We need a new hand-powered toy for our pocket-money range, aimed at kids from six up. It's a small robot figure that comes apart without tools and becomes a spinning top, and then a little push-and-go car. No batteries, so it works straight out of the box and ships anywhere. One good effort from a child should get the top standing on its own, and you have to be able to set one top spinning on another, because kids will buy two. As a car it should run straight or twirl, whichever the child picks. The arms should stay where they're put.

Reckon on 200,000 a year. We have our own assembly benches and a good tool room, so tooling spreads nicely at that number, but every extra part and every minute at the bench hurts. I want parts and assembly together at about €3. For the box, the figure with its arms down and without loose accessories has to stay within 100 mm wide, 65 mm deep and 110 mm high, and under 175 g.

It'll be used indoors, on tables and hard floors. Count on a child pulling with 20 N, and on a hand pressing one end of the car down with 20 N while pushing it along. It has to pass EN 71-1, so keep anything heavy and fast away from fingers. There's nothing existing that it has to fit. How you make it and who supplies it is up to you.

# The design

**One flywheel for two toys**

I start with the energy, since there is no battery. A child's arm gives 20 N over about 0.1 m, or 2 J. If half of it arrives, 1 J has to keep a top upright and also drive a car. A top that spins as one solid body can't drive wheels, so the car would need a flywheel of its own. Two flywheels of 72 g would take 144 g of the 175 g. I therefore put one flywheel in the robot's round belly, and the belly serves as both toys. On its tip it is the top; turned over, it runs on four wheels in its flat deck.

The flywheel's axis has to be the spin axis. An inertia car's usual flywheel, lying across the car, would need only spur gears, but it couldn't hold a top upright. The upright one costs one bevel pair.

Inside the 48.5 mm belly there is room for four steel discs of 36 mm and one of 29.5 mm, each 2 mm thick. A fifth large disc would hit the leg sockets, whose roofs stand 1 mm above its underside. The discs weigh 72 g and have 11.5 kg mm² of inertia, so 1 J gives √(2 × 1 / 11.5e-6) = 417 rad/s, or 4,000 rpm. In ABS the same discs would have to spin 2.7 times as fast for that energy. A 10 mm steel block would have to be turned, and a zinc casting is about 15% lighter and needs its own casting tool. Discs blanked from DC01 strip suit the €3. They are keyed on a square nylon hub and heat-staked.

The shaft is headed from 3 mm wire. Its domed end spins in an acetal cup in the bowl, and its upper part in a plain bore. Ball bearings would spin longer, but the price rules them out.

**From the hand to the flywheel**

The head is otherwise empty, so it becomes the launcher; a separate one would add another body to make and pack. A cord would need a return spring and a drum. A toothed acetal strip needs only a guide, and the child pushes it back. It turns a 10-tooth pinion of module 0.8, which moves 25.1 mm of strip a turn. At 4,000 rpm a direct drive would need a hand speed of 1.7 m/s. A 25-tooth wheel driving a 12-tooth driver steps up 2.08 times and brings that down to 0.8 m/s.

The strip has to come out at the front. With wheel and driver in direct mesh it would run about 15 mm from the axis, straight through the 42 mm face. A 10-tooth idler between them moves its pitch line to 21.6 mm, beside the screen.

At 20 N the pinion takes 20 × 4 = 80 mN·m and the driver 38 mN·m before losses. Three saw-tooth lugs, 1.2 mm high, pass this to a dog on the flywheel shaft. At their mean radius of 2.7 mm they share 14 N. On the push they ride over each other against a light spring, so repeated strokes add speed.

Two hooks on a slider hold the belly, each with 1.4 mm of overlap under its deck. The button moves 2.5 mm against 2.1 to 3.2 N and lets the belly drop while the flywheel runs. Two pins stop the belly from turning before that.

**From the floor to the flywheel**

For 4,000 rpm the bevel pair alone, at 1.6 to 1, would need the car pushed at 2 m/s. A second stage of 27 to 10 teeth makes it 4.3 to 1, and 0.73 m/s is enough on 15 mm tyres. I leave out a slip clutch: under 20 N and with a friction of 0.4, the tyres skid at 20 × 7.5 × 0.4 = 60 mN·m. Each mesh, in belly and head, pairs acetal with nylon.

One acetal gear plate carries the flywheel's upper bearing and the change gear's pin, so a single moulding sets their 9.25 mm distance. Its side walls also close the axle bearings. With 20 N on an axle, each wheel takes 10 N at 1.95 mm from the step to its 2 mm seat; that is 19.5 N·mm, or 25 MPa in the steel.

For the car, the head plugs into the belly's leg sockets with the same two pins. A steering axle would need a lever and room that the belly hasn't got. Instead, the choice between straight and twirl is which way round the head goes on. The toe of a small skid hangs into one socket. One pin is slit in the middle and passes it; the other pushes it 2.3 mm, so that its foot stands 0.7 mm beyond the tyres. This lifts the two wheels beside it, and the one driven wheel left on the floor twirls the car.

**Figure, moulds and bench**

At 200,000 a year the body is injection moulded in ABS, mostly with 1.5 mm walls and 0.7° of draft. The head parts into front and back shells, which trap launcher, arms and headband between them. An O-ring squeezed by 0.18 mm rubs on each shoulder. Each leg has a split plug that its hole pinches by about 0.15 mm. There are no cables.

The flywheel is staked and pressed first. Its shaft then goes through the gear plate and the dog is pressed on, so plate and flywheel are one unit. Skid, axles and this unit go into the chassis, and two screws close the bowl. The launcher is also built as a unit, laid in the front shell and shut in by the back shell with four screws. Fourteen tapping screws in two sizes hold the toy together and let it be opened again, though the pressed, staked and cemented joints are permanent.

**Against the brief**

- Size: met, at about 88 × 58 × 99 mm of the 100 × 65 × 110 mm allowed, with the arms down and the strip packed beside it.
- Mass: met, at 158 g against 175 g; discs 5% too thick would add 4 g.
- Volume: the processes suit 200,000 a year.
- No batteries, no tools to change toys: met.
- Top standing after one effort: to be tested. I estimate that it needs 1,800 rpm, against some 4,000 from one pull.
- One top on another: to be tested. The tip is 3.3 mm and the socket 3.8 mm, but I estimate 5,800 rpm for the pair, so it takes a third pull.
- Straight or twirl: to be tested. With stretched tyres and all play taken up, the skid's 0.7 mm shrinks to about 0.4 mm. The spin axis also lies only about 1 mm inside the line from the skid's foot to the driven wheel on the floor, so the weight of the face may tip the car onto both driven wheels. Before release its centre of mass must be worked out and the skid's foot moved to suit. The pins' grip, about 3 N each, may fall to 1 N with moulding scatter, so the frame's mould must be fitted to the bowls.
- Arms that stay put: to be tested. An arm of about 2 g asks for only 0.4 mN·m, and I expect at least 10 from the ring.
- 20 N on strip and car: to be tested. The axles hold: all 20 N on one wheel gives 50 MPa, or about 100 with the step's notch, against some 150 in reversed bending. The bevel teeth, at an estimated 42 MPa, are a weak point, since only the skidding tyres protect them, and a floor with more grip than 0.4 loads them further. At 0.8, which rubber can reach, 84 MPa is too much for moist nylon, so they need a coarser module, as their width is already over a third of the cone's length, or a slip clutch. Set to twirl, the skid's foot could see 20 × 11.4 / 1.8 = 127 MPa, twice what acetal bears, unless the tyre beside it lands first; that must be worked out, or the skid thickened.
- EN 71-1: to be tested. Fast parts away from fingers: missed. The flywheel is enclosed. The dog and the two driven tyres turn with it, since nothing disconnects them, and can be touched in the free top, although the dog lies 0.3 mm below the deck. Before release the dog's lugs must be put out of reach of a child's fingertip, in a way that still lets the toy launch, stack and plug together as a car. The tyres have to stand out to drive the car, so the test must show whether they can pinch. They stay a miss until the free top covers or uncouples them.
- €3: not costed; parts and bench time must be priced before tools are ordered. Stamped discs, plain bearings, one flywheel and no slip clutch serve it.

One more weak spot is the legs' grip. I estimate 7 N, but 3 to 17 N over the scatter of two mouldings, so the tool room fits the plugs in the leg's mould to the first bowls. The holes themselves stay as they are, since they also grip the launcher's pins. The model doesn't yet have the changes to the dog, whose lugs can still be touched, or to the tyres, bevel teeth and skid.

design.py (build123d, millimetres) builds the pieces and their assembly, and ends with product, the parts list, where each made piece names the folder of its shop programs. Its other words: bodies: what moves as one, the first standing still; joins: how the copies of a body hold; joints: a tree, each at 0 in the pose drawn; after: joints that move first; holds_by: the pair that keeps a setting, or hand, or load; loose: taken away before the rest moves; stops: copies that meet at the end of a range; couples: gears, screws, belts and cables; followers: pushed along until they touch; springs: their two ends; order: each copy with the way it comes from, and how far; show: about six seconds of the product at work; set: formed after fitting; comes_out: pulls right out; carries: the load of its use; yearly: how many are made in a year; spec: the ratings, loads, sizes and flows of such a product; turn: leaves its place by turning. Part 1 of 2:

FILE: design.py
"""Three-in-one gyro robot: a figure whose head is a launcher and whose belly is a flywheel top and car."""

import functools
from math import acos, atan2, cos, degrees, hypot, pi, radians, sin, tan

from build123d import *


# Mouldings that are centred on the spin axis have their origin on that axis, at the floor.
DRAFT = 0.7
SHUT_OFF = 3  # lean of the faces on which a mould's halves shut
WALL = 1.5
RIB = 1.2
COVE = WALL / 2  # radius of inside corners
GATE_ROOM_W, GATE_ROOM = 1.8, 0.6  # width and height of the room for a gate's stub beside a face that runs or seats
PLAY = 0.15
SLIP = 0.1  # a side, where one moulding is laid into another
BOND = 0.06  # across a cemented peg
TIGHT = 0.03  # under a knurl
LEAD = 0.3  # chamfer that leads one piece into another
SIDES = (1, -1)

# Tapping screws, 2 x 6 in the body and 2.6 x 8 in the feet
SCREW_D, SCREW_L, SCREW_HEAD_D = 2, 6, 3.8
FOOT_SCREW_D, FOOT_SCREW_L, FOOT_PILOT_D, FOOT_CLEAR_D, FOOT_COUNTERBORE_D = 2.6, 8, 2.1, 2.8, 5.2
PILOT_D, CLEAR_D, COUNTERBORE_D, BOSS_D, TUBE_D, SEAT_T = 1.65, 2.2, 4.1, 4.2, 6.2, 1.3

# Upper body: a round skirt that swells into the head. Rows: height, half width, half depth, fullness
SKIRT_Z, SKIRT_R = 45, 25.2
CROWN_Z, CROWN_R, CROWN_DEPTH, CROWN_FULL, PLAN_FULL = 67.5, 28, 26.5, 3, 2.4
WAIST_ROWS = [(41, SKIRT_R, SKIRT_R, 2), (44, SKIRT_R, SKIRT_R, 2), (47, SKIRT_R, SKIRT_R, 2), (50, SKIRT_R, SKIRT_R, 2),
              (53, 25.5, 25.25, 2.03), (56, 26.2, 25.5, 2.1), (59, 27, 25.9, 2.22), (62, 27.6, 26.2, 2.32), (64.8, 27.9, 26.4, 2.38)]
# The bezel round the face. Rows: y, width, height, corner radius
FACE_Z = 72.4
BEZEL_ROWS = [(-31, 43.2, 35.4, 7), (-25, 45.6, 37.8, 8.5), (-19, 48, 40, 10.5), (-13, 50, 41.8, 13.5), (-7, 51, 42.6, 18)]
BEZEL_EDGE, BEZEL_BLEND = 1, 6
FACE_W, FACE_H, FACE_BOW, FACE_CORNER, FACE_T, FACE_BORDER, SCREEN_STEP = 42, 34.4, (70, 130), 7, 1.7, 2.6, 0.5
FACE_FRONT, FACE_APEX_Z, FACE_R_UP, FACE_R_ACROSS = -29.3, 70, 70, 100
FACE_PEGS, PEG_D = [(-10, 79), (10, 79)], 2.4
HIP_X, HIP_DEPTH, HIP_TOP, HIP_ROUND, HIP_BLEND = 29, 12.8, 56, 3, 2
HIP_SCREW, HIP_SEAT_Y = (26.4, 49), 2
TOP_SCREW, TOP_SPIGOT = (10, 90.2), 1

# Shoulders, arms and hands
SHOULDER_X, SHOULDER_Z, SHOULDER_D, SHOULDER_DROOP, SHOULDER_BLEND = 29.2, 60.3, 11.6, 15, 0.8
SHOULDER = Pos(SHOULDER_X, 0, SHOULDER_Z) * Rot(Y=SHOULDER_DROOP)
JOURNAL_D, JOURNAL_L, FLANGE_D, FLANGE_T = 6.8, 4, 9.2, 1.2
RING_BORE, RING_CORD, RING_SQUEEZE, RING_X = 6.5, 1, 0.18, -JOURNAL_L / 2  # an O-ring rubs on each journal
ARM_D, ELBOW_R, FOREARM = 8.2, 9.4, 1.2
ELBOW_X, ELBOW_Z = ELBOW_R * (1 - sin(radians(SHOULDER_DROOP))), -ELBOW_R * cos(radians(SHOULDER_DROOP))
WRIST = Pos(ELBOW_X, 0, ELBOW_Z - FOREARM)
WRIST_D, WRIST_L, ARM_CORE_D, ARM_CORE_X = 5, 4.5, 3.8, 3.8
WRIST_DEPTH = WRIST_L + GATE_ROOM
CUFF_D, CUFF_H, HAND, HAND_HOLE, HAND_DEPTH, HAND_ROUND = 9.4, 2.8, 12.8, 9, 11.5, 3
MARK_D, MARK_DEPTH, MARK_PITCH = 1.1, 0.1, 9.4  # four round marks at the corners of one face of the hand
ARM_SWING, HAND_TWIST = {1: 23, -1: 28}, 6

# Headphones
BAND_Y, BAND_W, BAND_T, BAND_END_Z, BAND_GAP = 1.5, 15, 3.3, 67.2, 0.1
BAND_PEG, BAND_PEG_HEAD, BAND_PEG_Z = 3, 5.4, 70.5
EAR_X, EAR_Z, EAR_LEAN = 30.5, 78.8, 6
EAR_W, EAR_H, EAR_RISE, PAD_W, PAD_H, PAD_SEAT, PAD_RISE = 12.8, 18.4, 2, 9.8, 14.8, 1.5, 4.3
EAR_POST, EAR_POST_TOP = (3, 7), 3
EAR_PLANE = Plane((EAR_X, 0, EAR_Z), x_dir=(0, 1, 0), z_dir=(cos(radians(EAR_LEAN)), 0, sin(radians(EAR_LEAN))))

# Belt. Rows: from and to in degrees from the front, height, thickness
BELT_Z, BELT_IN = 47.3, SKIRT_R + 0.05
STRAP, KEEPER, BUCKLE, BUCKLE_LOOP = (-72, 72, 3.7, 1), (33, 43, 4, 1.4), (-20.5, 20.5, 6.4, 1.8), (7.5, 13.5, 7.4, 2.6)
BELT_END_SLANT = 30  # the strap's ends lean back from the hips
BELT_PEG_X, BELT_PEG_D = 5, 2

# Legs and feet
LEG_X, LEG_D, LEG_SLANT, PLUG_W = 19, 7.4, 29, 3.7
PLUG_L, PLUG_TOP, PLUG_DRAFT, PLUG_LEAD = 6.2, 34.2, 0.55, 0.6
PLUG_SLOT, SOCKET_ROOF = 1.6, PLUG_TOP + 1  # a plug is split into two prongs
LEG_HOLE_L, LEG_HOLE_FLARE = 6, 2  # its hole pinches their tips, and its ends flare so that their roots stay free
SPIGOT_D, SPIGOT_FLATS, SPIGOT_Z, DIMPLE_Y = 6, 5.4, 10, -10
COLLAR_D, COLLAR_Z, COLLAR_TOP = 14.5, 15, 19.5
FOOT_WALL = 2.4
FOOT_W, FOOT_TOE, FOOT_HEEL, TOE_R, HEEL_R, FOOT_TOP, SOLE_H, SOLE_STEP = 26.6, -18, 10.5, 10, 1.8, 17, 7.7, 0.3

# Belly bowl
BELLY_R, BELLY_Z, BOWL_WALL, RIM_Z = 24.25, 47.5, 1.8, 44.7
TIP_D, TIP_Z = 3.4, 19.6
SOCKET_D, SOCKET_Z = 9, 29

# Gears. Pinions are shifted outward and their wheels inward
PRESSURE, SHIFT, BACKLASH, DEDENDUM = radians(20), 0.3, 0.15, 1.25  # the last three in modules

# Inside the belly
LEDGE_Z, DRUM_R, DRUM_WALL, DRUM_PLAY, DECK_Z, DECK_T = 43.2, 22.75, 1.3, 0.25, 60.5, 1.2
CEILING_Z = DECK_Z - DECK_T
DISC_D, SMALL_DISC_D, DISC_T, DISCS, SMALL_DISCS, FLYWHEEL_TOP = 36, 29.5, 2, 4, 1, 44.2
FLYWHEEL_BOTTOM = FLYWHEEL_TOP - (DISCS + SMALL_DISCS) * DISC_T
HUB_SQUARE, HUB_CORNER, HUB_FLANGE_D, HUB_FLANGE_T, STAKE_D, STAKE_T, CRUSH, END_FLOAT = 6, 1.5, 9, 1.8, 8.2, 0.7, 0.07, 0.3
HUB_Z, HUB_GRIP_TOP, HUB_TOP = FLYWHEEL_BOTTOM - HUB_FLANGE_T, 41.5, FLYWHEEL_TOP + STAKE_T
SHAFT_D, SEAT_D, SHAFT_Z, SHAFT_TOP, SHAFT_COLLAR_D, SHAFT_COLLAR_T = 3, 2, 27, 57.5, 5.4, 1  # shaft and axles step down to seats for dog and wheels
CUP_D, CUP_Z, CUP_TOP, CUP_TIGHT = 5.6, 25.5, 30.8, 0.08
BELLY_MODULE, FLY_TEETH, CHANGE_TEETH = 0.5, 10, 27
BEVEL_MODULE, PINION_TEETH, CROWN_TEETH, BEVEL_FACE = 0.6, 10, 16, 2.2
CONE_L = BEVEL_MODULE * hypot(PINION_TEETH, CROWN_TEETH) / 2
AXLE_Y = BELLY_MODULE * (FLY_TEETH + CHANGE_TEETH) / 2
AXLE_Z, AXLE_COLLAR_D, WHEEL_X, WHEEL_W, WHEEL_BOSS, RIM_D, RIDGE = 54.5, 4.2, 9.05, 3.6, 0.3, 12, 0.5
TREAD_Z = (WHEEL_BOSS + WHEEL_W) / 2
TYRE_D, TYRE_W, TYRE_STRETCH = 15, 3, 0.04
PLATE_Z, PLATE_T, PLATE_W, PLATE_R = 45.8, 1.5, 18, 20.8
PLATE_TOP, THRUST_Z = PLATE_Z + PLATE_T, HUB_TOP + END_FLOAT
CHANGE_Z, CHANGE_FACE, CHANGE_RECESS, CHANGE_PIN_D, CHANGE_BOSS_D, CHANGE_GATE_R = 47.6, 1.5, 0.7, 1.6, 3.8, 3.2
BEARING_T, BEARING_W, BEARING_Z = 1.4, 6, AXLE_Z - (SHAFT_D + PLAY) / 2
BEARING_X = (PLATE_W / 2 - BEARING_T, PLATE_W / 2)
CROWN_BACK, CROWN_HUB_D, CROWN_END = 5, 5.4, BEARING_X[0] - GATE_ROOM
DOG_D, DOG_Z, DOG_NECK, DOG_GRIP_TOP, DOG_TOP, SOCKET_HOLE = 7, 47.5, 49.9, 54.5, 60.2, TIP_D + 0.4
LUGS, LUG_H, LUG_LAND, LUG_GAP = 3, 1.2, 15, 0.5  # land and gap in degrees; the ramps rise at 16 degrees
POST_X, POST_Y, POST_D, POST_TOP, SPIGOT_H = 6, 17.3, 4.4, 57.4, 0.8
PLATE_SCREWS = [(sx * POST_X, sy * POST_Y) for sx in SIDES for sy in SIDES]
POST_SLOT, PLATE_CLEAR_D, PLATE_COUNTERBORE_D = 0.5, 2.4, 4.4  # room for the scatter of the posts' distances; the holes are ISO 273 medium
BOWL_SCREW_R, BOWL_SCREW_ANGLE, BOWL_BOSS_D, BOWL_BOSS_TOP = 21, -30, 3.8, 46
BOWL_SCREWS = [Rot(Z=BOWL_SCREW_ANGLE + turn) * Pos(BOWL_SCREW_R, 0, 0) for turn in (0, 180)]
TRIM_RIBS, TRIM_TOP, DECK_TRIM_X, DECK_TRIM_Y = (-5.5, -13), 52, 15.3, (-11, 5)  # ribs that balance the gears and the skid about the spin axis
CATCH_Y, CATCH_W, CATCH_Z = (14.5, 19.1), 5.4, CEILING_Z - 0.25
# The skid that makes the car twirl: its toe hangs into the right leg hole, and its foot lies in the deck
SKID_X, SKID_ANGLE, SKID_REACH, SKID_T, SKID_W, SKID_TOE_D, SKID_BRIDGE, SKID_PUSH = -20, -71, 11.4, 1.6, 2.6, 1.2, (45.4, 48.4), 2.3
SKID, SKID_TRAVEL = Pos(SKID_X, 0, 0) * Rot(Z=SKID_ANGLE), SKID_PUSH + 0.2

# The launcher in the head
FRAME_Z, FRAME_T, FRAME_R, PIN_Z, PIN_SLOT_DEPTH = 63.8, 1.5, 23, 49.2, 6.5
SKID_PIN_SLOT = (0.3, 1.5)  # one pin is slit beside the skid's toe
FRAME_TOP = FRAME_Z + FRAME_T
DRIVER_FLANGE_D, DRIVER_FLANGE_TOP = 9, FRAME_TOP + 0.6
FRAME_RIB_X, FRAME_RIB_Y, FRAME_RIB_Z, FRAME_NOTCH_Y, BEAM_W, BEAM_L = 14, 13.5, (61, 71.3), 16.5, 2, 22
MODULE, WHEEL_TEETH, IDLER_TEETH, DRIVER_TEETH, DRIVER_SHIFT = 0.6, 25, 10, 12, 0.2
RACK_MODULE, RACK_PINION_TEETH = 0.8, 10
IDLER_X = 0.05 - MODULE * ((DRIVER_TEETH + IDLER_TEETH) / 2 + SHIFT + DRIVER_SHIFT)
RACK_GEAR_X = IDLER_X - MODULE * (IDLER_TEETH + WHEEL_TEETH) / 2
GEAR_Z, GEAR_FACE, GEAR_PIN_D, GEAR_PIN_Z, GEAR_PIN_L, PIN_BOSS_D = 68, 5.7, 2, 64.8, 18, 4.2
COVER_Z, COVER_T, COVER_SCREW_Y = 80.3, 1.4, 10
CRADLE_Z = (82.1, 83.1)
DRIVER_LIFT, DRIVER_STEM_D, DRIVER_PINION_TOP, DRIVER_TOP, TOWER_TOP = 1.8, 4, 74, 81, 89
LATCH_Z, LATCH_T, LATCH_W, LATCH_END, LATCH_TRAVEL, HOOK_T, HOOK_W, BARB = FRAME_TOP + PLAY, 1.5, 10, -16.5, 2.5, 1.6, 4.8, 1.5
COVER_FOOT = LATCH_Z + LATCH_T + PLAY
COVER_SEAT = COVER_FOOT + SPIGOT_H + SEAT_T
BUTTON_Z = LATCH_Z + LATCH_T / 2
BUTTON_W, BUTTON_H, BUTTON_Y, BUTTON_TONGUE, BUTTON_FLANGE = 11, 6, (21.8, 28.6), 6.5, 1
LATCH_SPRING = dict(wire=0.35, outer=4, active_coils=7, free_length=12.5, fitted_length=7.7)
SPRING_SEAT_Y = LATCH_END - LATCH_SPRING["fitted_length"]
DRIVER_SPRING = dict(wire=0.25, outer=3.5, active_coils=9, free_length=11, fitted_length=TOWER_TOP - DRIVER_TOP)

# Pull strip and its mouth beside the face
STRIP_Z, STRIP_H, STRIP_BACK, STRIP_TIP, STRIP_PUSH, STRIP_RING = 77.5, 4, 1.6, -21.5, 90, 22
PITCH_X = RACK_GEAR_X - RACK_MODULE * (RACK_PINION_TEETH / 2 + SHIFT)
STRIP_X = (PITCH_X - DEDENDUM * RACK_MODULE - STRIP_BACK, PITCH_X + RACK_MODULE)
MOUTH_H, MOUTH_X, MOUTH_LEAN, MOUTH_FRONT, MOUTH_ROOT = 8.8, (-26.1, -19.4), 6, -21.5, -10
ENTRY_Y, ENTRY_FLARE = 20, 1.2
TUNNEL_Y, LIP_W = MOUTH_ROOT + RIB, 1.1  # the strip's channel is closed up to there, and its lips taper to this width at the seam


def level(z):
    return Plane.XY.offset(z)


def across(y):
    """The plane at y, with x to the right and z up; its normal points to the front."""
    return Plane.XZ.offset(-y)


def block(x, y, z):
    """A box between pairs of coordinates."""
    return Solid.make_box(*(abs(b - a) for a, b in (x, y, z)), Plane((min(x), min(y), min(z))))


def pillar(d, root, tip, draft=DRAFT):
    """A round boss or cored hole, d across at its root, that narrows toward its tip."""
    way = Vector(tip) - Vector(root)
    plane = Plane(root, z_dir=way)
    if not draft:
        return Solid.make_cylinder(d / 2, way.length, plane)
    return Solid.make_cone(d / 2, d / 2 - way.length * tan(radians(draft)), way.length, plane)


def pilot(mouth, floor):
    """A cored hole in which a tapping screw forms its thread."""
    return pillar(PILOT_D, mouth, floor, PLUG_DRAFT)


def lead_in(d, mouth, way, size=LEAD):
    """The chamfer at the mouth of a bore that runs along way."""
    return Solid.make_cone(d / 2 + size, d / 2 - size, 2 * size, Plane(mouth, z_dir=way))


def drafted(sketch, way, draft=DRAFT):
    """A sketch drawn out along way, with all its walls leaning in."""
    face = sketch.face()
    prism = Solid.extrude(face, Vector(way))
    walls = [f for f in prism.faces() if abs(f.normal_at().dot(Vector(way).normalized())) < 0.5]
    return prism.draft(walls, Plane(face.center(), z_dir=way), draft)


def wedge(x, y, z, along, draft=DRAFT):
    """A rib or cored slot between pairs of coordinates, that narrows from the first to the second of the pair along that axis."""
    k = "xyz".index(along)
    root, tip = (x, y, z)[k]
    faces = block(x, y, z).faces().sort_by((Axis.X, Axis.Y, Axis.Z)[k])
    return drafted(faces[0 if root < tip else -1], [(tip - root) * (i == k) for i in range(3)], draft)


def oval_point(a, b, full, angle):
    """A point of an oval: full is 2 for an ellipse, and more for a squarer one."""
    c, s = cos(radians(angle)), sin(radians(angle))
    k = (abs(c) ** full + abs(s) ** full) ** (-1 / full)
    return a * c * k, b * s * k


def oval(a, b, full, plane, count=36):
    points = [plane.from_local_coords(oval_point(a, b, full, 90 + 360 * k / count)) for k in range(count)]
    return Wire([Edge.make_spline(points, periodic=True, parameters=list(range(count + 1)))])


def face_plane(y):
    return across(y).shift_origin((0, y, FACE_Z))


@functools.cache
def behind_face(depth=0):
    """All that lies more than depth behind the face's curved front."""
    axis = Axis((0, FACE_FRONT + FACE_R_ACROSS, 0), (0, 0, 1))
    with BuildPart() as solid:
        with BuildSketch(Plane.YZ):
            with Locations((FACE_FRONT + FACE_R_UP, FACE_APEX_Z)):
                Circle(FACE_R_UP - depth)
            with Locations((-15, FACE_APEX_Z)):
                Rectangle(40, 60, mode=Mode.INTERSECT)
        revolve(axis=axis, revolution_arc=50)
    return solid.part.rotate(axis, -25)


def bowed(y, width, height, corner, grow=0):
    """An outline round the face, with bowed sides and round corners."""
    with BuildSketch(face_plane(y)) as outline:
        Rectangle(2 * width, 2 * height)
        for radius, half, way in ((FACE_BOW[0], width / 2, Vector(1, 0)), (FACE_BOW[1], height / 2, Vector(0, 1))):
            for side in SIDES:
                with Locations(Pos(way * side * (half - radius)) * Rot(Z=45)):
                    Circle(radius + grow, mode=Mode.INTERSECT)
        fillet(vertices(), corner + grow)
    return outline.sketch


def face_outline(y, grow=0):
    return bowed(y, FACE_W, FACE_H, FACE_CORNER, grow)


def face_prism(grow=0):
    return Solid.extrude(face_outline(-15, grow).face(), (0, -20, 0))


def bezel_room(grow=0):
    return drafted(face_outline(-8, 1.6 + grow), (0, -20, 0), 8) & behind_face(FACE_T + WALL - grow)


@functools.cache
def barrel(inset=0):
    """The upper body's skin, or the room in it. Its widest line lies just behind the seam, which gives the shell its draft."""
    rows = [(z, a - inset, b - inset, full) for z, a, b, full in WAIST_ROWS]
    for angle in range(0, 90, 7):
        size, rise = oval_point(1, CROWN_R - inset, CROWN_FULL, angle + (angle == 84) * 3)
        rows.append((CROWN_Z + rise, (CROWN_R - inset) * size, (CROWN_DEPTH - inset) * size, PLAN_FULL))
    behind = [min(b / 20, 0.1 + 3 * (full - 2)) for _, _, b, full in rows]
    return Solid.make_loft([oval(a, b, full, Plane((0, y, z))) for (z, a, b, full), y in zip(rows, behind)])


def bezel():
    return Solid.make_loft([bowed(*row).wire() for row in BEZEL_ROWS])


def plug_outline(grow=0, short=0):
    """The oblong section of the leg plugs and the launcher's pins, which keeps the feet pointing forward."""
    with BuildSketch() as outline:
        SlotOverall(PLUG_L - short, PLUG_W + 2 * grow, rotation=90)
    return outline.sketch


def plug(length, grow=0, short=0):
    """A taper plug that hangs down from its tip at z = 0."""
    return drafted(plug_outline(grow, short), (0, 0, -length), -PLUG_DRAFT)


def split_plug(length, slot_depth, slot=(-PLUG_SLOT / 2, PLUG_SLOT / 2), lead=PLUG_LEAD):
    """Its two prongs spring against the ends of the hole; the skid's toe passes through a slot in the middle."""
    with BuildPart() as prongs:
        add(plug(length))
        chamfer(faces().sort_by(Axis.Z)[-1].edges(), lead)
        add(wedge((-PLUG_W, PLUG_W), slot, (0, -slot_depth), "z", PLUG_DRAFT), mode=Mode.SUBTRACT)
    return prongs.part


def on_side(side):
    """Turns what is drawn for the +x side to that side."""
    return Rot(Z=0 if side > 0 else 180)


def under_belly(x, z):
    """A plane that slants like the belly above the +x leg."""
    return Plane((x, 0, z), z_dir=(-sin(radians(LEG_SLANT)), 0, cos(radians(LEG_SLANT))))


def strip_slot(root, tip, play=PLAY):
    """The strip's way through a wall; it is narrowest at tip."""
    grow = play + abs(tip - root) * tan(radians(DRAFT))
    return wedge((STRIP_X[0] - grow, STRIP_X[1] + grow), (root, tip), (STRIP_Z - STRIP_H / 2 - grow, STRIP_Z + STRIP_H / 2 + grow), "y")


def strip_guide(y):
    """The strip's way from y to the seam, where it is narrowest and holds the rack in mesh"""
    return strip_slot(y, 0, SLIP)


def mouth_outline(y, grow=0, outward=0):
    """The section of the strip's mouth, which leans like the ear behind it."""
    lean, low, high = MOUTH_H / 2 * tan(radians(MOUTH_LEAN)), STRIP_Z - MOUTH_H / 2 - grow, STRIP_Z + MOUTH_H / 2 + grow
    with BuildSketch(across(y)) as outline:
        outer, inner = MOUTH_X[0] - grow - outward, MOUTH_X[1] + grow
        Polygon((outer - lean, low), (inner, low), (inner, high), (outer + lean, high), align=None)
    return outline.sketch


@functools.cache
def shoulder_boss():
    with BuildPart() as boss:
        with BuildSketch():
            Polygon((PLAY - JOURNAL_L, 0), (0, 0), (-0.2, SHOULDER_D / 2), (0.2 + PLAY - JOURNAL_L, SHOULDER_D / 2), align=None)
            fillet(vertices().group_by(Axis.Y)[-1].sort_by(Axis.X)[-1], 1.2)
        revolve(axis=Axis.X)
    return boss.part


@functools.cache
def hip():
    """The bulge under an arm, which holds a screw."""
    with BuildPart() as bulge:
        add(wedge((18, HIP_X), (HIP_DEPTH / 2, -HIP_DEPTH / 2), (SKIRT_Z - 1, HIP_TOP), "y", 2))
        fillet(edges().sort_by(Axis.X)[4:], HIP_ROUND)
    return bulge.solid()


def blended(body, bump, radius):
    """A body with a bump that flows out of it."""
    with BuildPart() as both:
        add(body)
        add(bump)
        fillet(new_edges(body, bump, combined=both.part), radius)
    return both.solid()


@functools.cache
def skin():
    """The barrel with its hips and shoulders."""
    body = barrel()
    for bulge in (hip(), hip().mirror(Plane.YZ)):
        body = blended(body, bulge, HIP_BLEND)
    for side in SIDES:
        body = blended(body, on_side(side) * SHOULDER * shoulder_boss(), SHOULDER_BLEND)
    return body


def skirt_plane():
    """The shell's lower edge, which rises a little away from the seam, for draft."""
    return Plane((0, 0, SKIRT_Z), x_dir=(1, 0, 0), z_dir=(0, sin(radians(DRAFT)), cos(radians(DRAFT))))


def band_pegs(grow=0):
    """Dovetailed pegs of the headband, locked in the seam of the shells"""
    neck, head, reach = BAND_PEG / 2 + grow, BAND_PEG_HEAD / 2 + grow, WALL + 0.2 + 5 * grow
    flank = [(1, neck), (-0.4, neck), (-1.3, head), (-reach, head)]
    with BuildPart() as peg:
        with BuildSketch(Plane.XZ):
            Polygon(*flank, *((x, -z) for x, z in flank[::-1]), align=None)
        extrude(amount=neck, both=True)
    return [*(on_side(side) * Pos(CROWN_R, 0, BAND_PEG_Z) * peg.part for side in SIDES), Pos(0, 0, CROWN_Z + CROWN_R) * Rot(Y=-90) * peg.part]


def journal_bores():
    """The shoulder bearings, each with the groove of its friction ring."""
    half = 0.7 * RING_CORD
    groove = pillar(JOURNAL_D + 2 * (RING_CORD - RING_SQUEEZE), (RING_X - half, 0, 0), (RING_X + half, 0, 0), 0)
    bore = pillar(JOURNAL_D + PLAY, (-JOURNAL_L, 0, 0), (0.5, 0, 0), 0).fuse(groove)
    return [on_side(side) * SHOULDER * bore for side in SIDES]


def shell_fittings(shell, within):
    """What both shells have inside, drawn on the front one; within reaches half way into its wall."""
    ribs, half_rib = [side * FRAME_RIB_X for side in SIDES], RIB / 2 - SLIP
    with BuildPart() as half:
        add(shell)
        # Slotted ribs hold the launcher frame, and a shelf cradles the top of the rack gear's pin beside the strip's channel
        add([wedge((x - half_rib, x + half_rib), (-FRAME_RIB_Y, FACE_FRONT), FRAME_RIB_Z, "y", -DRAFT) & within for x in ribs])
        add([block((x - RIB, x + RIB), (-FRAME_NOTCH_Y - SLIP, 0), (FRAME_Z - SLIP, FRAME_TOP + SLIP)) for x in ribs], mode=Mode.SUBTRACT)
        add(wedge((-CROWN_R, RACK_GEAR_X + PIN_BOSS_D), (0, FACE_FRONT), CRADLE_Z, "y", -PLUG_DRAFT) & within)
        add(pillar(PIN_BOSS_D + SLIP, (RACK_GEAR_X, 0, COVER_Z), (RACK_GEAR_X, 0, CRADLE_Z[1] + 1), 0), mode=Mode.SUBTRACT)
        add(strip_channel())
        # Shoulder bearings with room for the arms' flanges
        add([on_side(side) * SHOULDER * pillar(FLANGE_D + 0.8, (-8, 0, 0), (PLAY / 2 - JOURNAL_L, 0, 0), 0) for side in SIDES], mode=Mode.SUBTRACT)
        add([*journal_bores(), *band_pegs(SLIP)], mode=Mode.SUBTRACT)
        split(bisect_by=Plane.XZ)
        split(bisect_by=skirt_plane())
    return half.part


def peg_holes():
    """Holes in the front shell for the pegs of the face plate and the belt"""
    return [*(pillar(PEG_D + 0.1, (x, FACE_FRONT + 2, z), (x, FACE_FRONT + 5.5, z), 0) for x, z in FACE_PEGS),
            *(pillar(BELT_PEG_D + 0.1, (s * BELT_PEG_X, -SKIRT_R, BELT_Z), (s * BELT_PEG_X, 3 - SKIRT_R, BELT_Z), 0) for s in SIDES)]


def gate_window():
    """A window in the front shell behind the face plate's lower edge, where that plate is gated"""
    low = FACE_Z - FACE_H / 2 - GATE_ROOM
    return wedge((-GATE_ROOM_W, GATE_ROOM_W), (3 - SKIRT_R, FACE_FRONT), (low, low + GATE_ROOM_W + GATE_ROOM), "y") & behind_face(FACE_T - PLAY)


def shell_screws():
    """x, y and z of the faces that the four screws' heads bear on."""
    return [(side * x, seat, z) for (x, z), seat in ((TOP_SCREW, TOP_SPIGOT + SEAT_T), (HIP_SCREW, HIP_SEAT_Y)) for side in SIDES]


def button_hole():
    with BuildPart() as hole:
        with BuildSketch(across(BUTTON_Y[0])):
            with Locations((0, BUTTON_Z)):
                SlotOverall(BUTTON_W + 3 * PLAY, BUTTON_H + 3 * PLAY)
        extrude(amount=-4.2)
    return hole.part


def channel_opening():
    """The slanted cut that opens the strip's channel toward its pinion; the mould's halves shut on this slope"""
    with BuildPart() as cut:
        with BuildSketch(level(STRIP_Z)):
            Polygon((STRIP_X[0] + LIP_W, 0), (STRIP_X[1], TUNNEL_Y), (RACK_GEAR_X, TUNNEL_Y), (RACK_GEAR_X, 0), align=None)
        extrude(amount=STRIP_H, both=True)
    return cut.part


def strip_channel():
    """A tunnel on the shell's side wall, which runs out in two lips and a rail that back the strip up against its pinion"""
    half = STRIP_H / 2 + PLAY + RIB
    tunnel = wedge((-CROWN_R, STRIP_X[1] + PLAY + RIB), (-ENTRY_Y, 0), (STRIP_Z - half, STRIP_Z + half), "y")
    return (tunnel - channel_opening()) & barrel(WALL / 2)


def hip_room():
    """Cores the bulge out above its screw"""
    return wedge((20, HIP_X - 2.2), (0.5, -3.2), (HIP_SCREW[1] + 3.2, HIP_TOP - 1.8), "y", 2)


def make_front_shell():
    with BuildPart() as rim:
        add(bezel())
        add(behind_face(0.1), mode=Mode.INTERSECT)
        fillet(faces().sort_by(Axis.Y)[0].edges(), BEZEL_EDGE)
    with BuildPart() as hollow:
        add(blended(skin(), rim.part, BEZEL_BLEND))
        add(barrel(WALL), mode=Mode.SUBTRACT)
        add(bezel_room(), mode=Mode.SUBTRACT)
        add([hip_room(), hip_room().mirror(Plane.YZ)], mode=Mode.SUBTRACT)
    within = barrel(WALL / 2).fuse(bezel_room(0.7))
    with BuildPart() as shell:
        add(shell_fittings(hollow.part, within))
        # Seat of the strip's mouth, which ends clear of the rack gear's wheel, and the strip's way
        add(drafted(mouth_outline(TUNNEL_Y, RIB), (0, -17, 0), -DRAFT) & within)
        add(drafted(mouth_outline(MOUTH_ROOT, 0.08, WALL), (0, -20, 0), -DRAFT), mode=Mode.SUBTRACT)
        add(strip_guide(MOUTH_ROOT - 0.5), mode=Mode.SUBTRACT)
        # Recess for the face plate, holes for its pegs and the belt's, and room for the stub of its gate
        add(face_prism(0.1) - behind_face(FACE_T + 0.05), mode=Mode.SUBTRACT)
        add([*peg_holes(), gate_window()], mode=Mode.SUBTRACT)
        # Screw bosses
        for side in SIDES:
            x, z = side * TOP_SCREW[0], TOP_SCREW[1]
            add(pillar(BOSS_D, (x, 0, z), (x, -26, z), -DRAFT) & within)
            add(wedge((x - RIB / 2, x + RIB / 2), (0, -14), (z + 1, z + 6), "y", -DRAFT) & barrel(WALL / 2))
            add(pillar(BOSS_D, (x, 0, z), (x, TOP_SPIGOT, z), 0))
            add(pilot((x, TOP_SPIGOT, z), (x, -12, z)), mode=Mode.SUBTRACT)
            x, z = side * HIP_SCREW[0], HIP_SCREW[1]
            add(pilot((x, 0, z), (x, HIP_SEAT_Y - SCREW_L - 0.6, z)), mode=Mode.SUBTRACT)
    return shell.part


def make_back_shell():
    """The back mirrors the front, with the button and the strip's entry in place of the face"""
    with BuildPart() as hollow:
        add(skin())
        add(barrel(WALL), mode=Mode.SUBTRACT)
        add([hip_room(), hip_room().mirror(Plane.YZ)], mode=Mode.SUBTRACT)
    with BuildPart() as shell:
        add(shell_fittings(hollow.part, barrel(WALL / 2)).mirror(Plane.XZ))
        # Entry of the strip
        edge, guide = PLAY + 1.6, strip_guide(ENTRY_Y - ENTRY_FLARE)
        add(wedge((STRIP_X[0] - edge, STRIP_X[1] + edge), (ENTRY_Y, 7.8), (STRIP_Z - STRIP_H / 2 - edge, STRIP_Z + STRIP_H / 2 + edge), "y", -DRAFT) - barrel(WALL / 2).mirror(Plane.XZ))
        add(guide, mode=Mode.SUBTRACT)
        add(drafted(guide.faces().sort_by(Axis.Y)[-1], (0, 2 * ENTRY_FLARE, 0), -20), mode=Mode.SUBTRACT)
        add(button_hole(), mode=Mode.SUBTRACT)
        # Screw tubes in the crown, screw notches in the hips
        for side in SIDES:
            x, z, seat = side * TOP_SCREW[0], TOP_SCREW[1], TOP_SPIGOT + SEAT_T
            add(pillar(TUBE_D + 0.4, (x, 0, z), (x, 22, z), -DRAFT) & barrel(WALL / 2).mirror(Plane.XZ))
            add(pillar(BOSS_D + 2 * SLIP, (x, 0, z), (x, TOP_SPIGOT, z), 0), mode=Mode.SUBTRACT)
            add(pillar(CLEAR_D, (x, 0, z), (x, seat, z), 0), mode=Mode.SUBTRACT)
            add(pillar(COUNTERBORE_D, (x, seat, z), (x, 25, z), -DRAFT), mode=Mode.SUBTRACT)
            x, z = side * HIP_SCREW[0], HIP_SCREW[1]
            add(pillar(CLEAR_D, (x, 0, z), (x, HIP_SEAT_Y, z), 0), mode=Mode.SUBTRACT)
            with BuildSketch(across(HIP_SEAT_Y), mode=Mode.PRIVATE) as notch:
                SlotCenterPoint((x + 2 * side, z), (x, z), SCREW_HEAD_D + 0.1)
            add(drafted(notch.sketch, (0, 10, 0), -DRAFT), mode=Mode.SUBTRACT)
    return shell.part


def mouth_slope():
    """What is cut from the mouth's front, so that it falls back from the face's edge to a narrow lip."""
    with BuildPart() as cut:
        with BuildSketch(Plane(Pos(0, 0, STRIP_Z) * Rot(Y=MOUTH_LEAN / 2))):
            Polygon((-30, MOUTH_FRONT), (MOUTH_X[0] + 1.3, MOUTH_FRONT), (0.8 - FACE_W / 2, FACE_FRONT + 1.8), (-30, FACE_FRONT + 1.8), align=None)
        extrude(amount=MOUTH_H, both=True)
    return cut.part


def make_face_plate():
    with BuildPart() as mouth:
        add(drafted(mouth_outline(MOUTH_ROOT - 0.05), (0, -20, 0), -DRAFT))
        add(behind_face(), mode=Mode.INTERSECT)
        add(mouth_slope(), mode=Mode.SUBTRACT)
    with BuildPart() as plate:
        add(face_prism())
        add(behind_face(), mode=Mode.INTERSECT)
        add(behind_face(FACE_T), mode=Mode.SUBTRACT)
        add(mouth.part)
        add(face_prism(-FACE_BORDER) - behind_face(SCREEN_STEP), mode=Mode.SUBTRACT)
        add(strip_slot(MOUTH_ROOT, -28), mode=Mode.SUBTRACT)
        add([pillar(PEG_D, (x, FACE_FRONT + 2.2, z), (x, FACE_FRONT + 5, z), 0) for x, z in FACE_PEGS])
    return plate.part


@functools.cache
def band_bow():
    r = CROWN_R + BAND_GAP + BAND_T / 2
    arch = [(x, 0, CROWN_Z + z) for x, z in (oval_point(r, r, CROWN_FULL, angle) for angle in range(0, 181, 10))]
    with BuildPart() as bow:
        with BuildLine():
            Spline((r, 0, BAND_END_Z), *arch[1:-1], (-r, 0, BAND_END_Z), tangents=((0, 0, 1), (0, 0, -1)))
        with BuildSketch(level(BAND_END_Z).shift_origin((r, 0, BAND_END_Z))):
            thin = BAND_T / 2 - BAND_W / 2 * tan(radians(1))
            Polygon((BAND_T / 2, 0), (thin, BAND_W / 2), (-thin, BAND_W / 2), (-BAND_T / 2, 0), (-thin, -BAND_W / 2), (thin, -BAND_W / 2), align=None)
            fillet([v for v in vertices() if abs(v.Y) > 1], 1.1)
        sweep()
    return bow.part


def make_headband():
    with BuildPart() as band:
        add(band_bow())
        # Rounded ends
        with BuildSketch(Plane.YZ):
            Polygon((0, BAND_END_Z + 0.1), (BAND_W / 2 + 0.2, BAND_END_Z + 0.4), (BAND_W / 2 + 0.2, 110), (-BAND_W / 2 - 0.2, 110), (-BAND_W / 2 - 0.2, BAND_END_Z + 0.4), align=None)
            fillet(vertices().group_by(Axis.Y)[1], 3.5)
        extrude(amount=40, both=True, mode=Mode.INTERSECT)
        add([Pos(0, -BAND_Y, 0) * peg for peg in band_pegs()])
        # Posts for the ears
        post = EAR_PLANE * block((-EAR_POST[0] / 2, EAR_POST[0] / 2), (-EAR_POST[1] / 2, EAR_POST[1] / 2), (-1.5, EAR_POST_TOP))
        add([on_side(side) * post for side in SIDES])
    return band.part


def make_ear_housing():
    with BuildPart() as housing:
        with BuildSketch(level(EAR_RISE)):
            RectangleRounded(EAR_W, EAR_H, 2.6)
        extrude(amount=-5)
        fillet(faces().sort_by(Axis.Z)[-1].edges(), 0.6)
        # Its back follows the band
        r = CROWN_R + BAND_GAP + BAND_T + 0.05
        with BuildSketch(Plane.YZ):
            with BuildLine():
                back = [EAR_PLANE.to_local_coords(Vector(x, 0, CROWN_Z + z)) for x, z in (oval_point(r, r, CROWN_FULL, angle) for angle in range(0, 41, 8))]
                curve = Spline([(p.Y, p.Z) for p in back])
                Polyline(curve @ 1, ((curve @ 1).X, -8), ((curve @ 0).X, -8), curve @ 0)
            make_face()
        extrude(amount=EAR_W, both=True, mode=Mode.SUBTRACT)
        with BuildSketch(level(PAD_SEAT)):
            RectangleRounded(PAD_W + 0.3, PAD_H + 0.3, 2.4)
        extrude(amount=2, mode=Mode.SUBTRACT)
        # A window under each end of the pad takes the stub of its gate
        with Locations(*[(0, side * (PAD_H / 2 + PLAY - GATE_ROOM_W / 2)) for side in SIDES]):
            Box(GATE_ROOM_W + GATE_ROOM, GATE_ROOM_W, 10, mode=Mode.SUBTRACT)
        Box(EAR_POST[0] + 2 * SLIP, EAR_POST[1] + 2 * SLIP, 10, mode=Mode.SUBTRACT)
    return housing.part


def make_ear_pad():
    with BuildPart() as pad:
        with BuildSketch(level(PAD_SEAT), mode=Mode.PRIVATE) as outline:
            RectangleRounded(PAD_W, PAD_H, 2.3)
        add(drafted(outline.sketch, (0, 0, PAD_RISE - PAD_SEAT), 2))
        fillet(faces().sort_by(Axis.Z)[-1].edges(), 1.1)
        with BuildSketch(level(PAD_SEAT)):
            Rectangle(EAR_POST[0] + BOND, EAR_POST[1] + BOND)
        extrude(amount=EAR_POST_TOP - PAD_SEAT + 0.1, mode=Mode.SUBTRACT)
    return pad.part


def belt_arc(start, end, height, thickness, z=0):
    """A length of the belt; it is thickest at the parting."""
    with BuildPart() as arc:
        with BuildSketch(Plane.XZ.rotated((0, 0, start - 90))):
            top, bottom, lean = BELT_Z + z + height / 2, BELT_Z + z - height / 2, tan(radians(DRAFT))
            inner = [(BELT_IN + abs(h - BELT_Z) * lean, h) for h in (top, BELT_Z, bottom)]
            outer = [(BELT_IN + thickness - abs(h - BELT_Z) * lean, h) for h in (bottom, BELT_Z, top)]
            Polygon(*inner, *outer, align=None)
            fillet([v for v in vertices() if v.X > BELT_IN + thickness / 2 and abs(v.Y - BELT_Z) > 1], 0.45)
        revolve(axis=Axis.Z, revolution_arc=end - start)
    return arc.part


def make_belt():
    with BuildPart() as buckle:
        add(belt_arc(BUCKLE[0] - 5, BUCKLE[1] + 5, BUCKLE[2] + 2, BUCKLE[3]))
        with BuildSketch(across(-20).shift_origin((0, -20, BELT_Z))):
            RectangleRounded(2 * (BELT_IN + BUCKLE[3]) * sin(radians(BUCKLE[1])), BUCKLE[2], 1.6)
        extrude(amount=10, mode=Mode.INTERSECT)
    with BuildPart() as belt:
        add(belt_arc(*STRAP))
        split(bisect_by=Plane(Pos(0, -BELT_IN * cos(radians(STRAP[1])), BELT_Z - STRAP[2] / 2 + 0.5) * Rot(X=90 + BELT_END_SLANT)))
        add(buckle.part)
        for start, end, height, thickness in (KEEPER, BUCKLE_LOOP):
            add([belt_arc(start, end, height, thickness), belt_arc(-end, -start, height, thickness)])
        # Raised tongue between the loops
        add(belt_arc(-BUCKLE_LOOP[0], BUCKLE_LOOP[0], 4.4, BUCKLE[3] + 0.4, -0.6))
        add([pillar(BELT_PEG_D, (s * BELT_PEG_X, -BELT_IN - 0.5, BELT_Z), (s * BELT_PEG_X, WALL + 0.3 - BELT_IN, BELT_Z), 0) for s in SIDES])
    return belt.part


def make_arm():
    """The origin is on the shoulder axis, at the boss; +x points outward and the forearm hangs down."""
    droop = Rot(Y=SHOULDER_DROOP)
    with BuildPart() as arm:
        with BuildSketch(Plane(WRIST)):
            Circle(ARM_D / 2)
        extrude(amount=FOREARM)
        revolve(faces().sort_by(Axis.Z)[-1], Axis((ELBOW_X - ELBOW_R, 0, ELBOW_Z), (0, -1, 0)), 90 - SHOULDER_DROOP)
        add(droop * block((-1, PLAY / 2), (-ARM_D, ARM_D), (-ARM_D, ARM_D)), mode=Mode.SUBTRACT)
        # Journal and flange
        add(droop * pillar(JOURNAL_D, (-JOURNAL_L, 0, 0), (PLAY, 0, 0), 0))
        add(droop * pillar(FLANGE_D, (-JOURNAL_L, 0, 0), (-JOURNAL_L - FLANGE_T, 0, 0), 0))
        # Two core pins hollow the arm from its ends; the lower hole takes the hand
        for x, z, d in ((-JOURNAL_L - 2, 0.95, ARM_CORE_D), (ARM_CORE_X, 0.05, 1.8)):
            with BuildSketch(Plane.YZ.offset(x)):
                with Locations((0, z)):
                    Circle(d / 2)
        loft(mode=Mode.SUBTRACT)
        add(WRIST * pillar(WRIST_D, (0, 0, 0), (0, 0, WRIST_DEPTH), 0), mode=Mode.SUBTRACT)
    return arm.part


def make_hand():
    """The origin is where the cuff meets the arm."""
    centre = -CUFF_H - HAND / 2
    with BuildPart() as hand:
        with BuildSketch(across(0).shift_origin((0, 0, centre)), mode=Mode.PRIVATE) as outside:
            RectangleRounded(HAND, HAND, HAND_ROUND)
        with BuildSketch(across(0).shift_origin((0, 0, centre)), mode=Mode.PRIVATE) as inside:
            RectangleRounded(HAND_HOLE, HAND_HOLE, HAND_ROUND - 1)
        add(drafted(outside.sketch, (0, -HAND_DEPTH / 2, 0)))
        add(drafted(inside.sketch, (0, -HAND_DEPTH, 0), -DRAFT), mode=Mode.SUBTRACT)
        fillet(faces().sort_by(Axis.Y)[0].edges(), 0.4)
        mirror(about=Plane.XZ)
        with BuildSketch(across(HAND_DEPTH / 2).shift_origin((0, HAND_DEPTH / 2, centre))):
            with GridLocations(MARK_PITCH, MARK_PITCH, 2, 2):
                Circle(MARK_D / 2)
        extrude(amount=MARK_DEPTH, mode=Mode.SUBTRACT)
        with BuildSketch(Plane.XZ):
            Polygon((0, 0), (CUFF_D / 2, -0.15), (CUFF_D / 2, -CUFF_H - 0.9), (0, -CUFF_H - 0.9), align=None)
            fillet(vertices().group_by(Axis.X)[-1].sort_by(Axis.Y)[-1], 0.5)
        revolve(axis=Axis.Z)
        add(pillar(WRIST_D - BOND, (0, 0, -1), (0, 0, WRIST_L), 0))
        chamfer(faces().sort_by(Axis.Z)[-1].edges(), 0.4)
    return hand.part


def leg_spigot(grow=0, end=SPIGOT_Z):
    """Its two flats key the foot"""
    with BuildSketch(level(COLLAR_TOP)) as outline:
        Circle(SPIGOT_D / 2 + grow)
        Rectangle(SPIGOT_FLATS + 2 * grow, SPIGOT_D + 1, mode=Mode.INTERSECT)
    return drafted(outline.sketch, (0, 0, end - COLLAR_TOP))


def make_leg_post():
    """The origin is on the floor under the leg; +x points outward. It seats on its slanted shoulder."""
    tip, end = PLUG_TOP - 3 * SLIP, SPIGOT_Z + 2 * SLIP
    with BuildPart() as post:
        add(pillar(LEG_D, (0, 0, COLLAR_TOP), (0, 0, PLUG_TOP)))
        split(bisect_by=under_belly(0, SOCKET_Z), keep=Keep.BOTTOM)
        add(Pos(0, 0, tip) * split_plug(tip - COLLAR_TOP, tip - SOCKET_Z + 2))
        add(leg_spigot(end=end))
        chamfer(faces().sort_by(Axis.Z)[0].edges(), 0.25)
        add(pillar(FOOT_PILOT_D, (0, 0, end), (0, 0, SOCKET_Z - 4), PLUG_DRAFT), mode=Mode.SUBTRACT)
    return post.part


def make_ankle_collar():
    with BuildPart() as collar:
        add(pillar(COLLAR_D, (0, 0, COLLAR_Z), (0, 0, COLLAR_TOP), 1))
        fillet(faces().sort_by(Axis.Z)[-1].edges(), 1.3)
        add(pillar(COLLAR_D - 2 * WALL, (0, 0, COLLAR_Z), (0, 0, COLLAR_TOP - WALL), 1), mode=Mode.SUBTRACT)
        # A sleeve carries the screw's pull from the post's shoulder to the foot
        add(pillar(SPIGOT_D + 2 * SLIP + 2 * RIB, (0, 0, COLLAR_TOP - WALL), (0, 0, COLLAR_Z), 1))
        add(pillar(SPIGOT_D + 2 * SLIP, (0, 0, COLLAR_Z), (0, 0, COLLAR_TOP), 0), mode=Mode.SUBTRACT)
    return collar.part


def foot_outline(z, inset):
    with BuildSketch(level(z)) as outline:
        with Locations((0, (FOOT_TOE + FOOT_HEEL) / 2)):
            Rectangle(FOOT_W - 2 * inset, FOOT_HEEL - FOOT_TOE - 2 * inset)
        fillet(vertices().group_by(Axis.Y)[0], TOE_R - inset)
        fillet(vertices().group_by(Axis.Y)[-1], max(HEEL_R - inset, 1))  # the inner corners are rounder than the sole's cove
    return outline.sketch


def foot_dome(inset):
    """A vault with a round toe and a flat heel."""
    edge = SOLE_STEP + inset
    with BuildPart() as dome:
        add(block((edge - FOOT_W / 2, FOOT_W / 2 - edge), (FOOT_TOE + edge, FOOT_HEEL + 20), (SOLE_H - 5, FOOT_TOP - inset)))
        fillet(edges().filter_by(Axis.Z).group_by(Axis.Y)[0], TOE_R - edge)
        fillet(faces().sort_by(Axis.Z)[-1].edges().sort_by(Axis.Y)[:-1], FOOT_TOP - SOLE_H + 0.2 - inset)
        split(bisect_by=Plane((0, FOOT_HEEL - edge, SOLE_H), z_dir=(0, -1, -tan(radians(2)))))
        split(bisect_by=level(SOLE_H - 2 * bool(inset)))
        if not inset:
            fillet(faces().sort_by(Axis.Y)[-1].edges().sort_by(Axis.Z)[1:], HEEL_R - SOLE_STEP)
    return dome.part


def make_foot():
    floor = COLLAR_Z - GATE_ROOM
    with BuildPart() as foot:
        add(foot_dome(0))
        extrude(foot_outline(SOLE_H, WALL + 0.05), amount=1.8, dir=(0, 0, -1))  # lip into the sole
        add(foot_dome(FOOT_WALL) - pillar(COLLAR_D + 2.6, (0, 0, FOOT_TOP), (0, 0, floor - WALL), 2), mode=Mode.SUBTRACT)
        add(pillar(COLLAR_D + 0.3, (0, 0, floor), (0, 0, FOOT_TOP + 1), -1), mode=Mode.SUBTRACT)
        # Socket of the leg post; the collar's sleeve seats on it, and leaves room under the rim for the stub of its gate
        add(pillar(SPIGOT_D + 2.8, (0, 0, COLLAR_Z), (0, 0, SPIGOT_Z)))
        add(leg_spigot(SLIP), mode=Mode.SUBTRACT)
    return foot.part


def make_sole():
    with BuildPart() as sole:
        add(drafted(foot_outline(SOLE_H, 0), (0, 0, -SOLE_H)))
        add(drafted(foot_outline(SOLE_H, WALL - 0.05), (0, 0, 2 - SOLE_H)), mode=Mode.SUBTRACT)
        # Screw tube up to the foot's socket; it and the wall meet the floor in coves
        add(pillar(FOOT_COUNTERBORE_D + 3, (0, 0, WALL), (0, 0, SPIGOT_Z)))
        fillet(faces().filter_by(Plane.XY).sort_by(Axis.Z)[1].edges(), COVE)
        add(pillar(FOOT_COUNTERBORE_D, (0, 0, SPIGOT_Z - WALL), (0, 0, 0), -DRAFT), mode=Mode.SUBTRACT)
        add(pillar(FOOT_CLEAR_D, (0, 0, 0), (0, 0, SPIGOT_Z), 0), mode=Mode.SUBTRACT)
        # A dimple under the toe, in which the spinning belly can stand
        add(pillar(SOCKET_HOLE + 3.4, (0, DIMPLE_Y, WALL), (0, DIMPLE_Y, 3.5), 10))
        add(pillar(SOCKET_HOLE + 0.7, (0, DIMPLE_Y, 0), (0, DIMPLE_Y, 2), 10), mode=Mode.SUBTRACT)
    return sole.part


def leg_holes():
    """Their sides follow a plug's taper, and their ends flare toward the mouth."""
    with BuildPart() as hole:
        for z in (PLUG_TOP, TIP_Z):
            ends, sides = ((PLUG_TOP - z) * tan(radians(angle)) for angle in (LEG_HOLE_FLARE, PLUG_DRAFT))
            with BuildSketch(level(z)):
                SlotOverall(LEG_HOLE_L + 2 * ends, PLUG_W + 2 * (SLIP + sides), rotation=90)
        loft(ruled=True)
    return [on_side(side) * Pos(LEG_X, 0, 0) * hole.part for side in SIDES]

def make_bowl():
    inner, pole, rebate = BELLY_R - BOWL_WALL, BELLY_Z - BELLY_R, 2 * DRUM_R + DRUM_PLAY
    with BuildPart() as socket:
        add(pillar(SOCKET_D + 0.2, (LEG_X, 0, RIM_Z - 2), (LEG_X, 0, pole)))
        split(bisect_by=under_belly(LEG_X, SOCKET_Z))
    with BuildPart() as bowl:
        with Locations(Pos(0, 0, BELLY_Z) * Rot(Z=90)):
            Sphere(BELLY_R)
        add([on_side(side) * socket.part for side in SIDES])
        with Locations(Pos(0, 0, BELLY_Z) * Rot(Z=90)):
            Sphere(inner, mode=Mode.SUBTRACT)
        split(bisect_by=level(RIM_Z), keep=Keep.BOTTOM)
        add(pillar(TIP_D, (0, 0, pole + 1), (0, 0, TIP_Z), 2))
        fillet(faces().sort_by(Axis.Z)[0].edges(), 1.2)
        # Rebate for the chassis and seat of the pivot cup, each with room for the stub of a gate
        add([pillar(rebate, (0, 0, LEDGE_Z), (0, 0, RIM_Z), 0), lead_in(rebate, (0, 0, RIM_Z), (0, 0, -1))], mode=Mode.SUBTRACT)
        add(pillar(rebate, (0, 0, LEDGE_Z - GATE_ROOM), (0, 0, LEDGE_Z), 0) & block((-GATE_ROOM_W, GATE_ROOM_W), (-BELLY_R, 0), (pole, RIM_Z)), mode=Mode.SUBTRACT)
        seat, seat_top = CUP_D - CUP_TIGHT, CUP_TOP - 1
        add(pillar(CUP_D + 2.6, (0, 0, pole + 1), (0, 0, seat_top), 2))
        add([pillar(seat, (0, 0, CUP_Z), (0, 0, seat_top), 0), lead_in(seat, (0, 0, seat_top), (0, 0, -1))], mode=Mode.SUBTRACT)
        add(pillar(GATE_ROOM_W, (0, 0, CUP_Z), (0, 0, CUP_Z - GATE_ROOM)), mode=Mode.SUBTRACT)
        # Leg holes, the right one with a way for the skid's toe
        within = Solid.make_sphere(inner + 0.8, Plane((0, 0, BELLY_Z), x_dir=(0, 1, 0)))
        for side in SIDES:
            add(on_side(side) * (Pos(LEG_X, 0, SOCKET_ROOF) * plug(SOCKET_ROOF - pole, RIB, -2 * RIB) & within))
            add(pillar(PLUG_W + 2.1, (side * LEG_X, 0, LEDGE_Z), (side * LEG_X, 0, SOCKET_ROOF)), mode=Mode.SUBTRACT)
        add(leg_holes(), mode=Mode.SUBTRACT)
        way = SKID_TOE_D + 2 * PLAY
        add([SKID * pillar(way, (0, 0, PLUG_TOP), (0, 0, SOCKET_ROOF), 0), SKID * lead_in(way, (0, 0, SOCKET_ROOF), (0, 0, -1), 0.2)], mode=Mode.SUBTRACT)
        # Screw bosses stand up into notches of the chassis, and so clock it
        for place in BOWL_SCREWS:
            boss = pillar(BOWL_BOSS_D, (0, 0, BOWL_BOSS_TOP), (0, 0, pole), -DRAFT)
            add((place * boss) & within)
            add(place * pilot((0, 0, BOWL_BOSS_TOP), (0, 0, BOWL_BOSS_TOP - SCREW_L)), mode=Mode.SUBTRACT)
    return bowl.part


# From here on: the mechanism inside belly and head

def make_pivot_cup():
    """The domed end of the flywheel shaft spins in it, and it spreads the blow of a launch over the bowl."""
    r = (SHAFT_D + PLAY) / 2
    with BuildPart() as cup:
        with BuildSketch(Plane.XZ):
            with BuildLine():
                Polyline((0, SHAFT_Z), (0, CUP_Z), (CUP_D / 2 - LEAD, CUP_Z), (CUP_D / 2, CUP_Z + LEAD), (CUP_D / 2, CUP_TOP),
                         (r + 0.5, CUP_TOP), (r, CUP_TOP - 0.5), (r, SHAFT_Z + r))
                RadiusArc((r, SHAFT_Z + r), (0, SHAFT_Z), r)
            make_face()
        revolve(axis=Axis.Z)
    return cup.part


def make_skid():
    """x runs from its toe to its foot."""
    (low, high), half = SKID_BRIDGE, SKID_W / 2
    with BuildPart() as skid:
        with BuildSketch(Plane.XZ):
            Polygon((-1, SOCKET_ROOF), (1, SOCKET_ROOF), (1, low), (SKID_REACH + half, low), (SKID_REACH + half, DECK_Z - SLIP),
                    (SKID_REACH - half, DECK_Z - SLIP), (SKID_REACH - half, high), (-1, high), align=None)
            fillet(vertices().group_by(Axis.Y)[-1], 1.2)
        extrude(amount=SKID_T / 2, both=True)
        add(pillar(SKID_TOE_D, (0, 0, SOCKET_ROOF), (0, 0, PLUG_TOP - SKID_PUSH), 0))
        chamfer(faces().sort_by(Axis.Z)[0].edges(), LEAD)
    return skid.part


def involute(angle):
    return tan(angle) - angle


def tooth_points(teeth, module, shift):
    """Radius and half angle of a tooth at the foot, middle and tip of its involute flank."""
    base, tip = module * teeth / 2 * cos(PRESSURE), module * (teeth / 2 + 1 + shift)
    foot = max(base, root_radius(teeth, module, shift) + 0.6 * module)
    at_base = (pi / 2 + 2 * shift * tan(PRESSURE) - BACKLASH / 2) / teeth + involute(PRESSURE)
    return [(r, at_base - involute(acos(base / r))) for r in (foot, (foot + tip) / 2, tip)]


def root_radius(teeth, module, shift):
    return module * (teeth / 2 - DEDENDUM + shift)


def polar(radius, angle):
    return radius * cos(angle), radius * sin(angle)


def gear_outline(z, teeth, module, shift, turn=0):
    """A spur gear with fully rounded roots, and one tooth pointing turn degrees from +x."""
    flank, pitch = tooth_points(teeth, module, shift), 2 * pi / teeth
    (foot, foot_half), _, (tip, tip_half) = flank
    with BuildSketch(level(z)) as outline:
        with BuildLine():
            for middle in (radians(turn) + k * pitch for k in range(teeth)):
                for side in SIDES:
                    ThreePointArc(*(polar(r, middle + side * half) for r, half in flank))
                Line(polar(tip, middle - tip_half), polar(tip, middle + tip_half))
                ThreePointArc(polar(foot, middle + foot_half), polar(root_radius(teeth, module, shift), middle + pitch / 2), polar(foot, middle + pitch - foot_half))
        make_face()
    return outline.sketch


def cone_point(teeth, mate, height, toe=False):
    """Radius and distance from the apex of a bevel gear's point that lies so many modules above the pitch cone, at the heel or the toe."""
    cone, size = atan2(teeth, mate), 1 - toe * BEVEL_FACE / CONE_L
    return size * BEVEL_MODULE * (teeth / 2 + height * cos(cone)), size * BEVEL_MODULE * (mate / 2 - height * sin(cone))


def bevel_gear(teeth, mate, shift, back, turn=0):
    """A straight bevel gear with its apex at the origin, its back at z = back, and one gap turn degrees from +x."""
    cone = atan2(teeth, mate)
    virtual = teeth / cos(cone)  # the teeth of the spur gear that its back cone unrolls into
    pitch_r, heel = BEVEL_MODULE * virtual / 2, cone_point(teeth, mate, 1 + shift)
    floor = cone_point(teeth, mate, shift - DEDENDUM, toe=True)[1]
    flank = [(r, pi / virtual - half) for r, half in tooth_points(virtual, BEVEL_MODULE, shift)]
    with BuildPart() as gap:
        for size in (0.5, 1.35):
            with BuildSketch(Plane((size * CONE_L * sin(cone), 0, size * CONE_L * cos(cone)), x_dir=(cos(cone), 0, -sin(cone)), z_dir=(sin(cone), 0, cos(cone)))):
                with BuildLine():
                    left, right = ([(Vector(polar(r, side * half)) - (pitch_r, 0)) * size for r, half in flank] for side in SIDES)
                    ThreePointArc(*left)
                    ThreePointArc(*right)
                    ThreePointArc(left[0], ((root_radius(virtual, BEVEL_MODULE, shift) - pitch_r) * size, 0), right[0])
                    Polyline(left[-1], left[-1] + (size / 2, 0), right[-1] + (size / 2, 0), right[-1])
                make_face()
        loft(ruled=True)
    with BuildPart() as gear:
        with BuildSketch(Plane.XZ):
            Polygon((0, floor), (cone_point(teeth, mate, shift - DEDENDUM, toe=True)[0] - 0.1, floor), cone_point(teeth, mate, 1 + shift, toe=True), heel, (heel[0], back), (0, back), align=None)
        revolve(axis=Axis.Z)
        add([Rot(Z=turn + 360 * k / teeth) * gap.part for k in range(teeth)], mode=Mode.SUBTRACT)
    return gear.part


CROWN_SEAT = cone_point(CROWN_TEETH, PINION_TEETH, -SHIFT - DEDENDUM, toe=True)[1]
CHANGE_TOP = AXLE_Z - cone_point(PINION_TEETH, CROWN_TEETH, SHIFT - DEDENDUM, toe=True)[1]


def saw_lugs():
    """Lugs that stand on z = 0 and whose steep faces look anticlockwise; they drive one way and ride over the other."""
    ramp = 360 / LUGS - 2 * LUG_LAND - 3 * LUG_GAP
    sections = [(0, LUG_H), *((LUG_LAND + ramp * k / 6, LUG_H * (1 - k / 6)) for k in range(7))]
    with BuildPart() as lug:
        add(Solid.make_loft([Rot(Z=-angle) * Wire.make_polygon([(1, 0, -1), (DOG_D, 0, -1), (DOG_D, 0, z), (1, 0, z)]) for angle, z in sections], ruled=True))
        add(pillar(DOG_D, (0, 0, 0), (0, 0, LUG_H + 1), 0), mode=Mode.INTERSECT)
        add(pillar(SOCKET_HOLE, (0, 0, 0), (0, 0, LUG_H + 1), 0), mode=Mode.SUBTRACT)
    return [Rot(Z=360 * k / LUGS) * lug.part for k in range(LUGS)]


def deck_windows():
    """For the wheels, the latch's hooks, the launcher's pins and the dog."""
    z, half = (CEILING_Z, DECK_Z), ((TYRE_D / 2 + 0.5) ** 2 - (CEILING_Z - AXLE_Z) ** 2) ** 0.5
    return [*(block((sx * PLATE_W / 2, sx * (WHEEL_X + WHEEL_W + 0.4)), (sy * AXLE_Y - half, sy * AXLE_Y + half), z) for sx in SIDES for sy in SIDES),
            *(on_side(side) * block((-CATCH_W / 2, CATCH_W / 2), CATCH_Y, z) for side in SIDES),
            *(Pos(side * LEG_X, 0, CEILING_Z) * Solid.extrude(plug_outline(2 * PLAY, -4 * PLAY).face(), (0, 0, DECK_T)) for side in SIDES),
            pillar(DOG_D + 1.2, (0, 0, CEILING_Z), (0, 0, DECK_Z), 0)]


def skid_guide(grow):
    """The way of the skid's foot, or the sleeve round it, whose end stops the skid."""
    x, y = SKID_W / 2 + grow, SKID_T / 2 + grow
    z, draft = ((DECK_Z, SKID_BRIDGE[1] + SKID_TRAVEL), -PLUG_DRAFT) if grow < 1 else ((CEILING_Z, SKID_BRIDGE[1] + SKID_TRAVEL), DRAFT)
    return SKID * wedge((SKID_REACH - x, SKID_REACH + x), (-y, y), z, "z", draft)


def screw_notch(place, width, z, draft):
    """A notch that runs from a bowl screw out through the drum's wall."""
    with BuildSketch(level(z[0])) as notch:
        SlotCenterPoint((2, 0), (0, 0), width)
    return place * drafted(notch.sketch, (0, 0, z[1] - z[0]), draft)
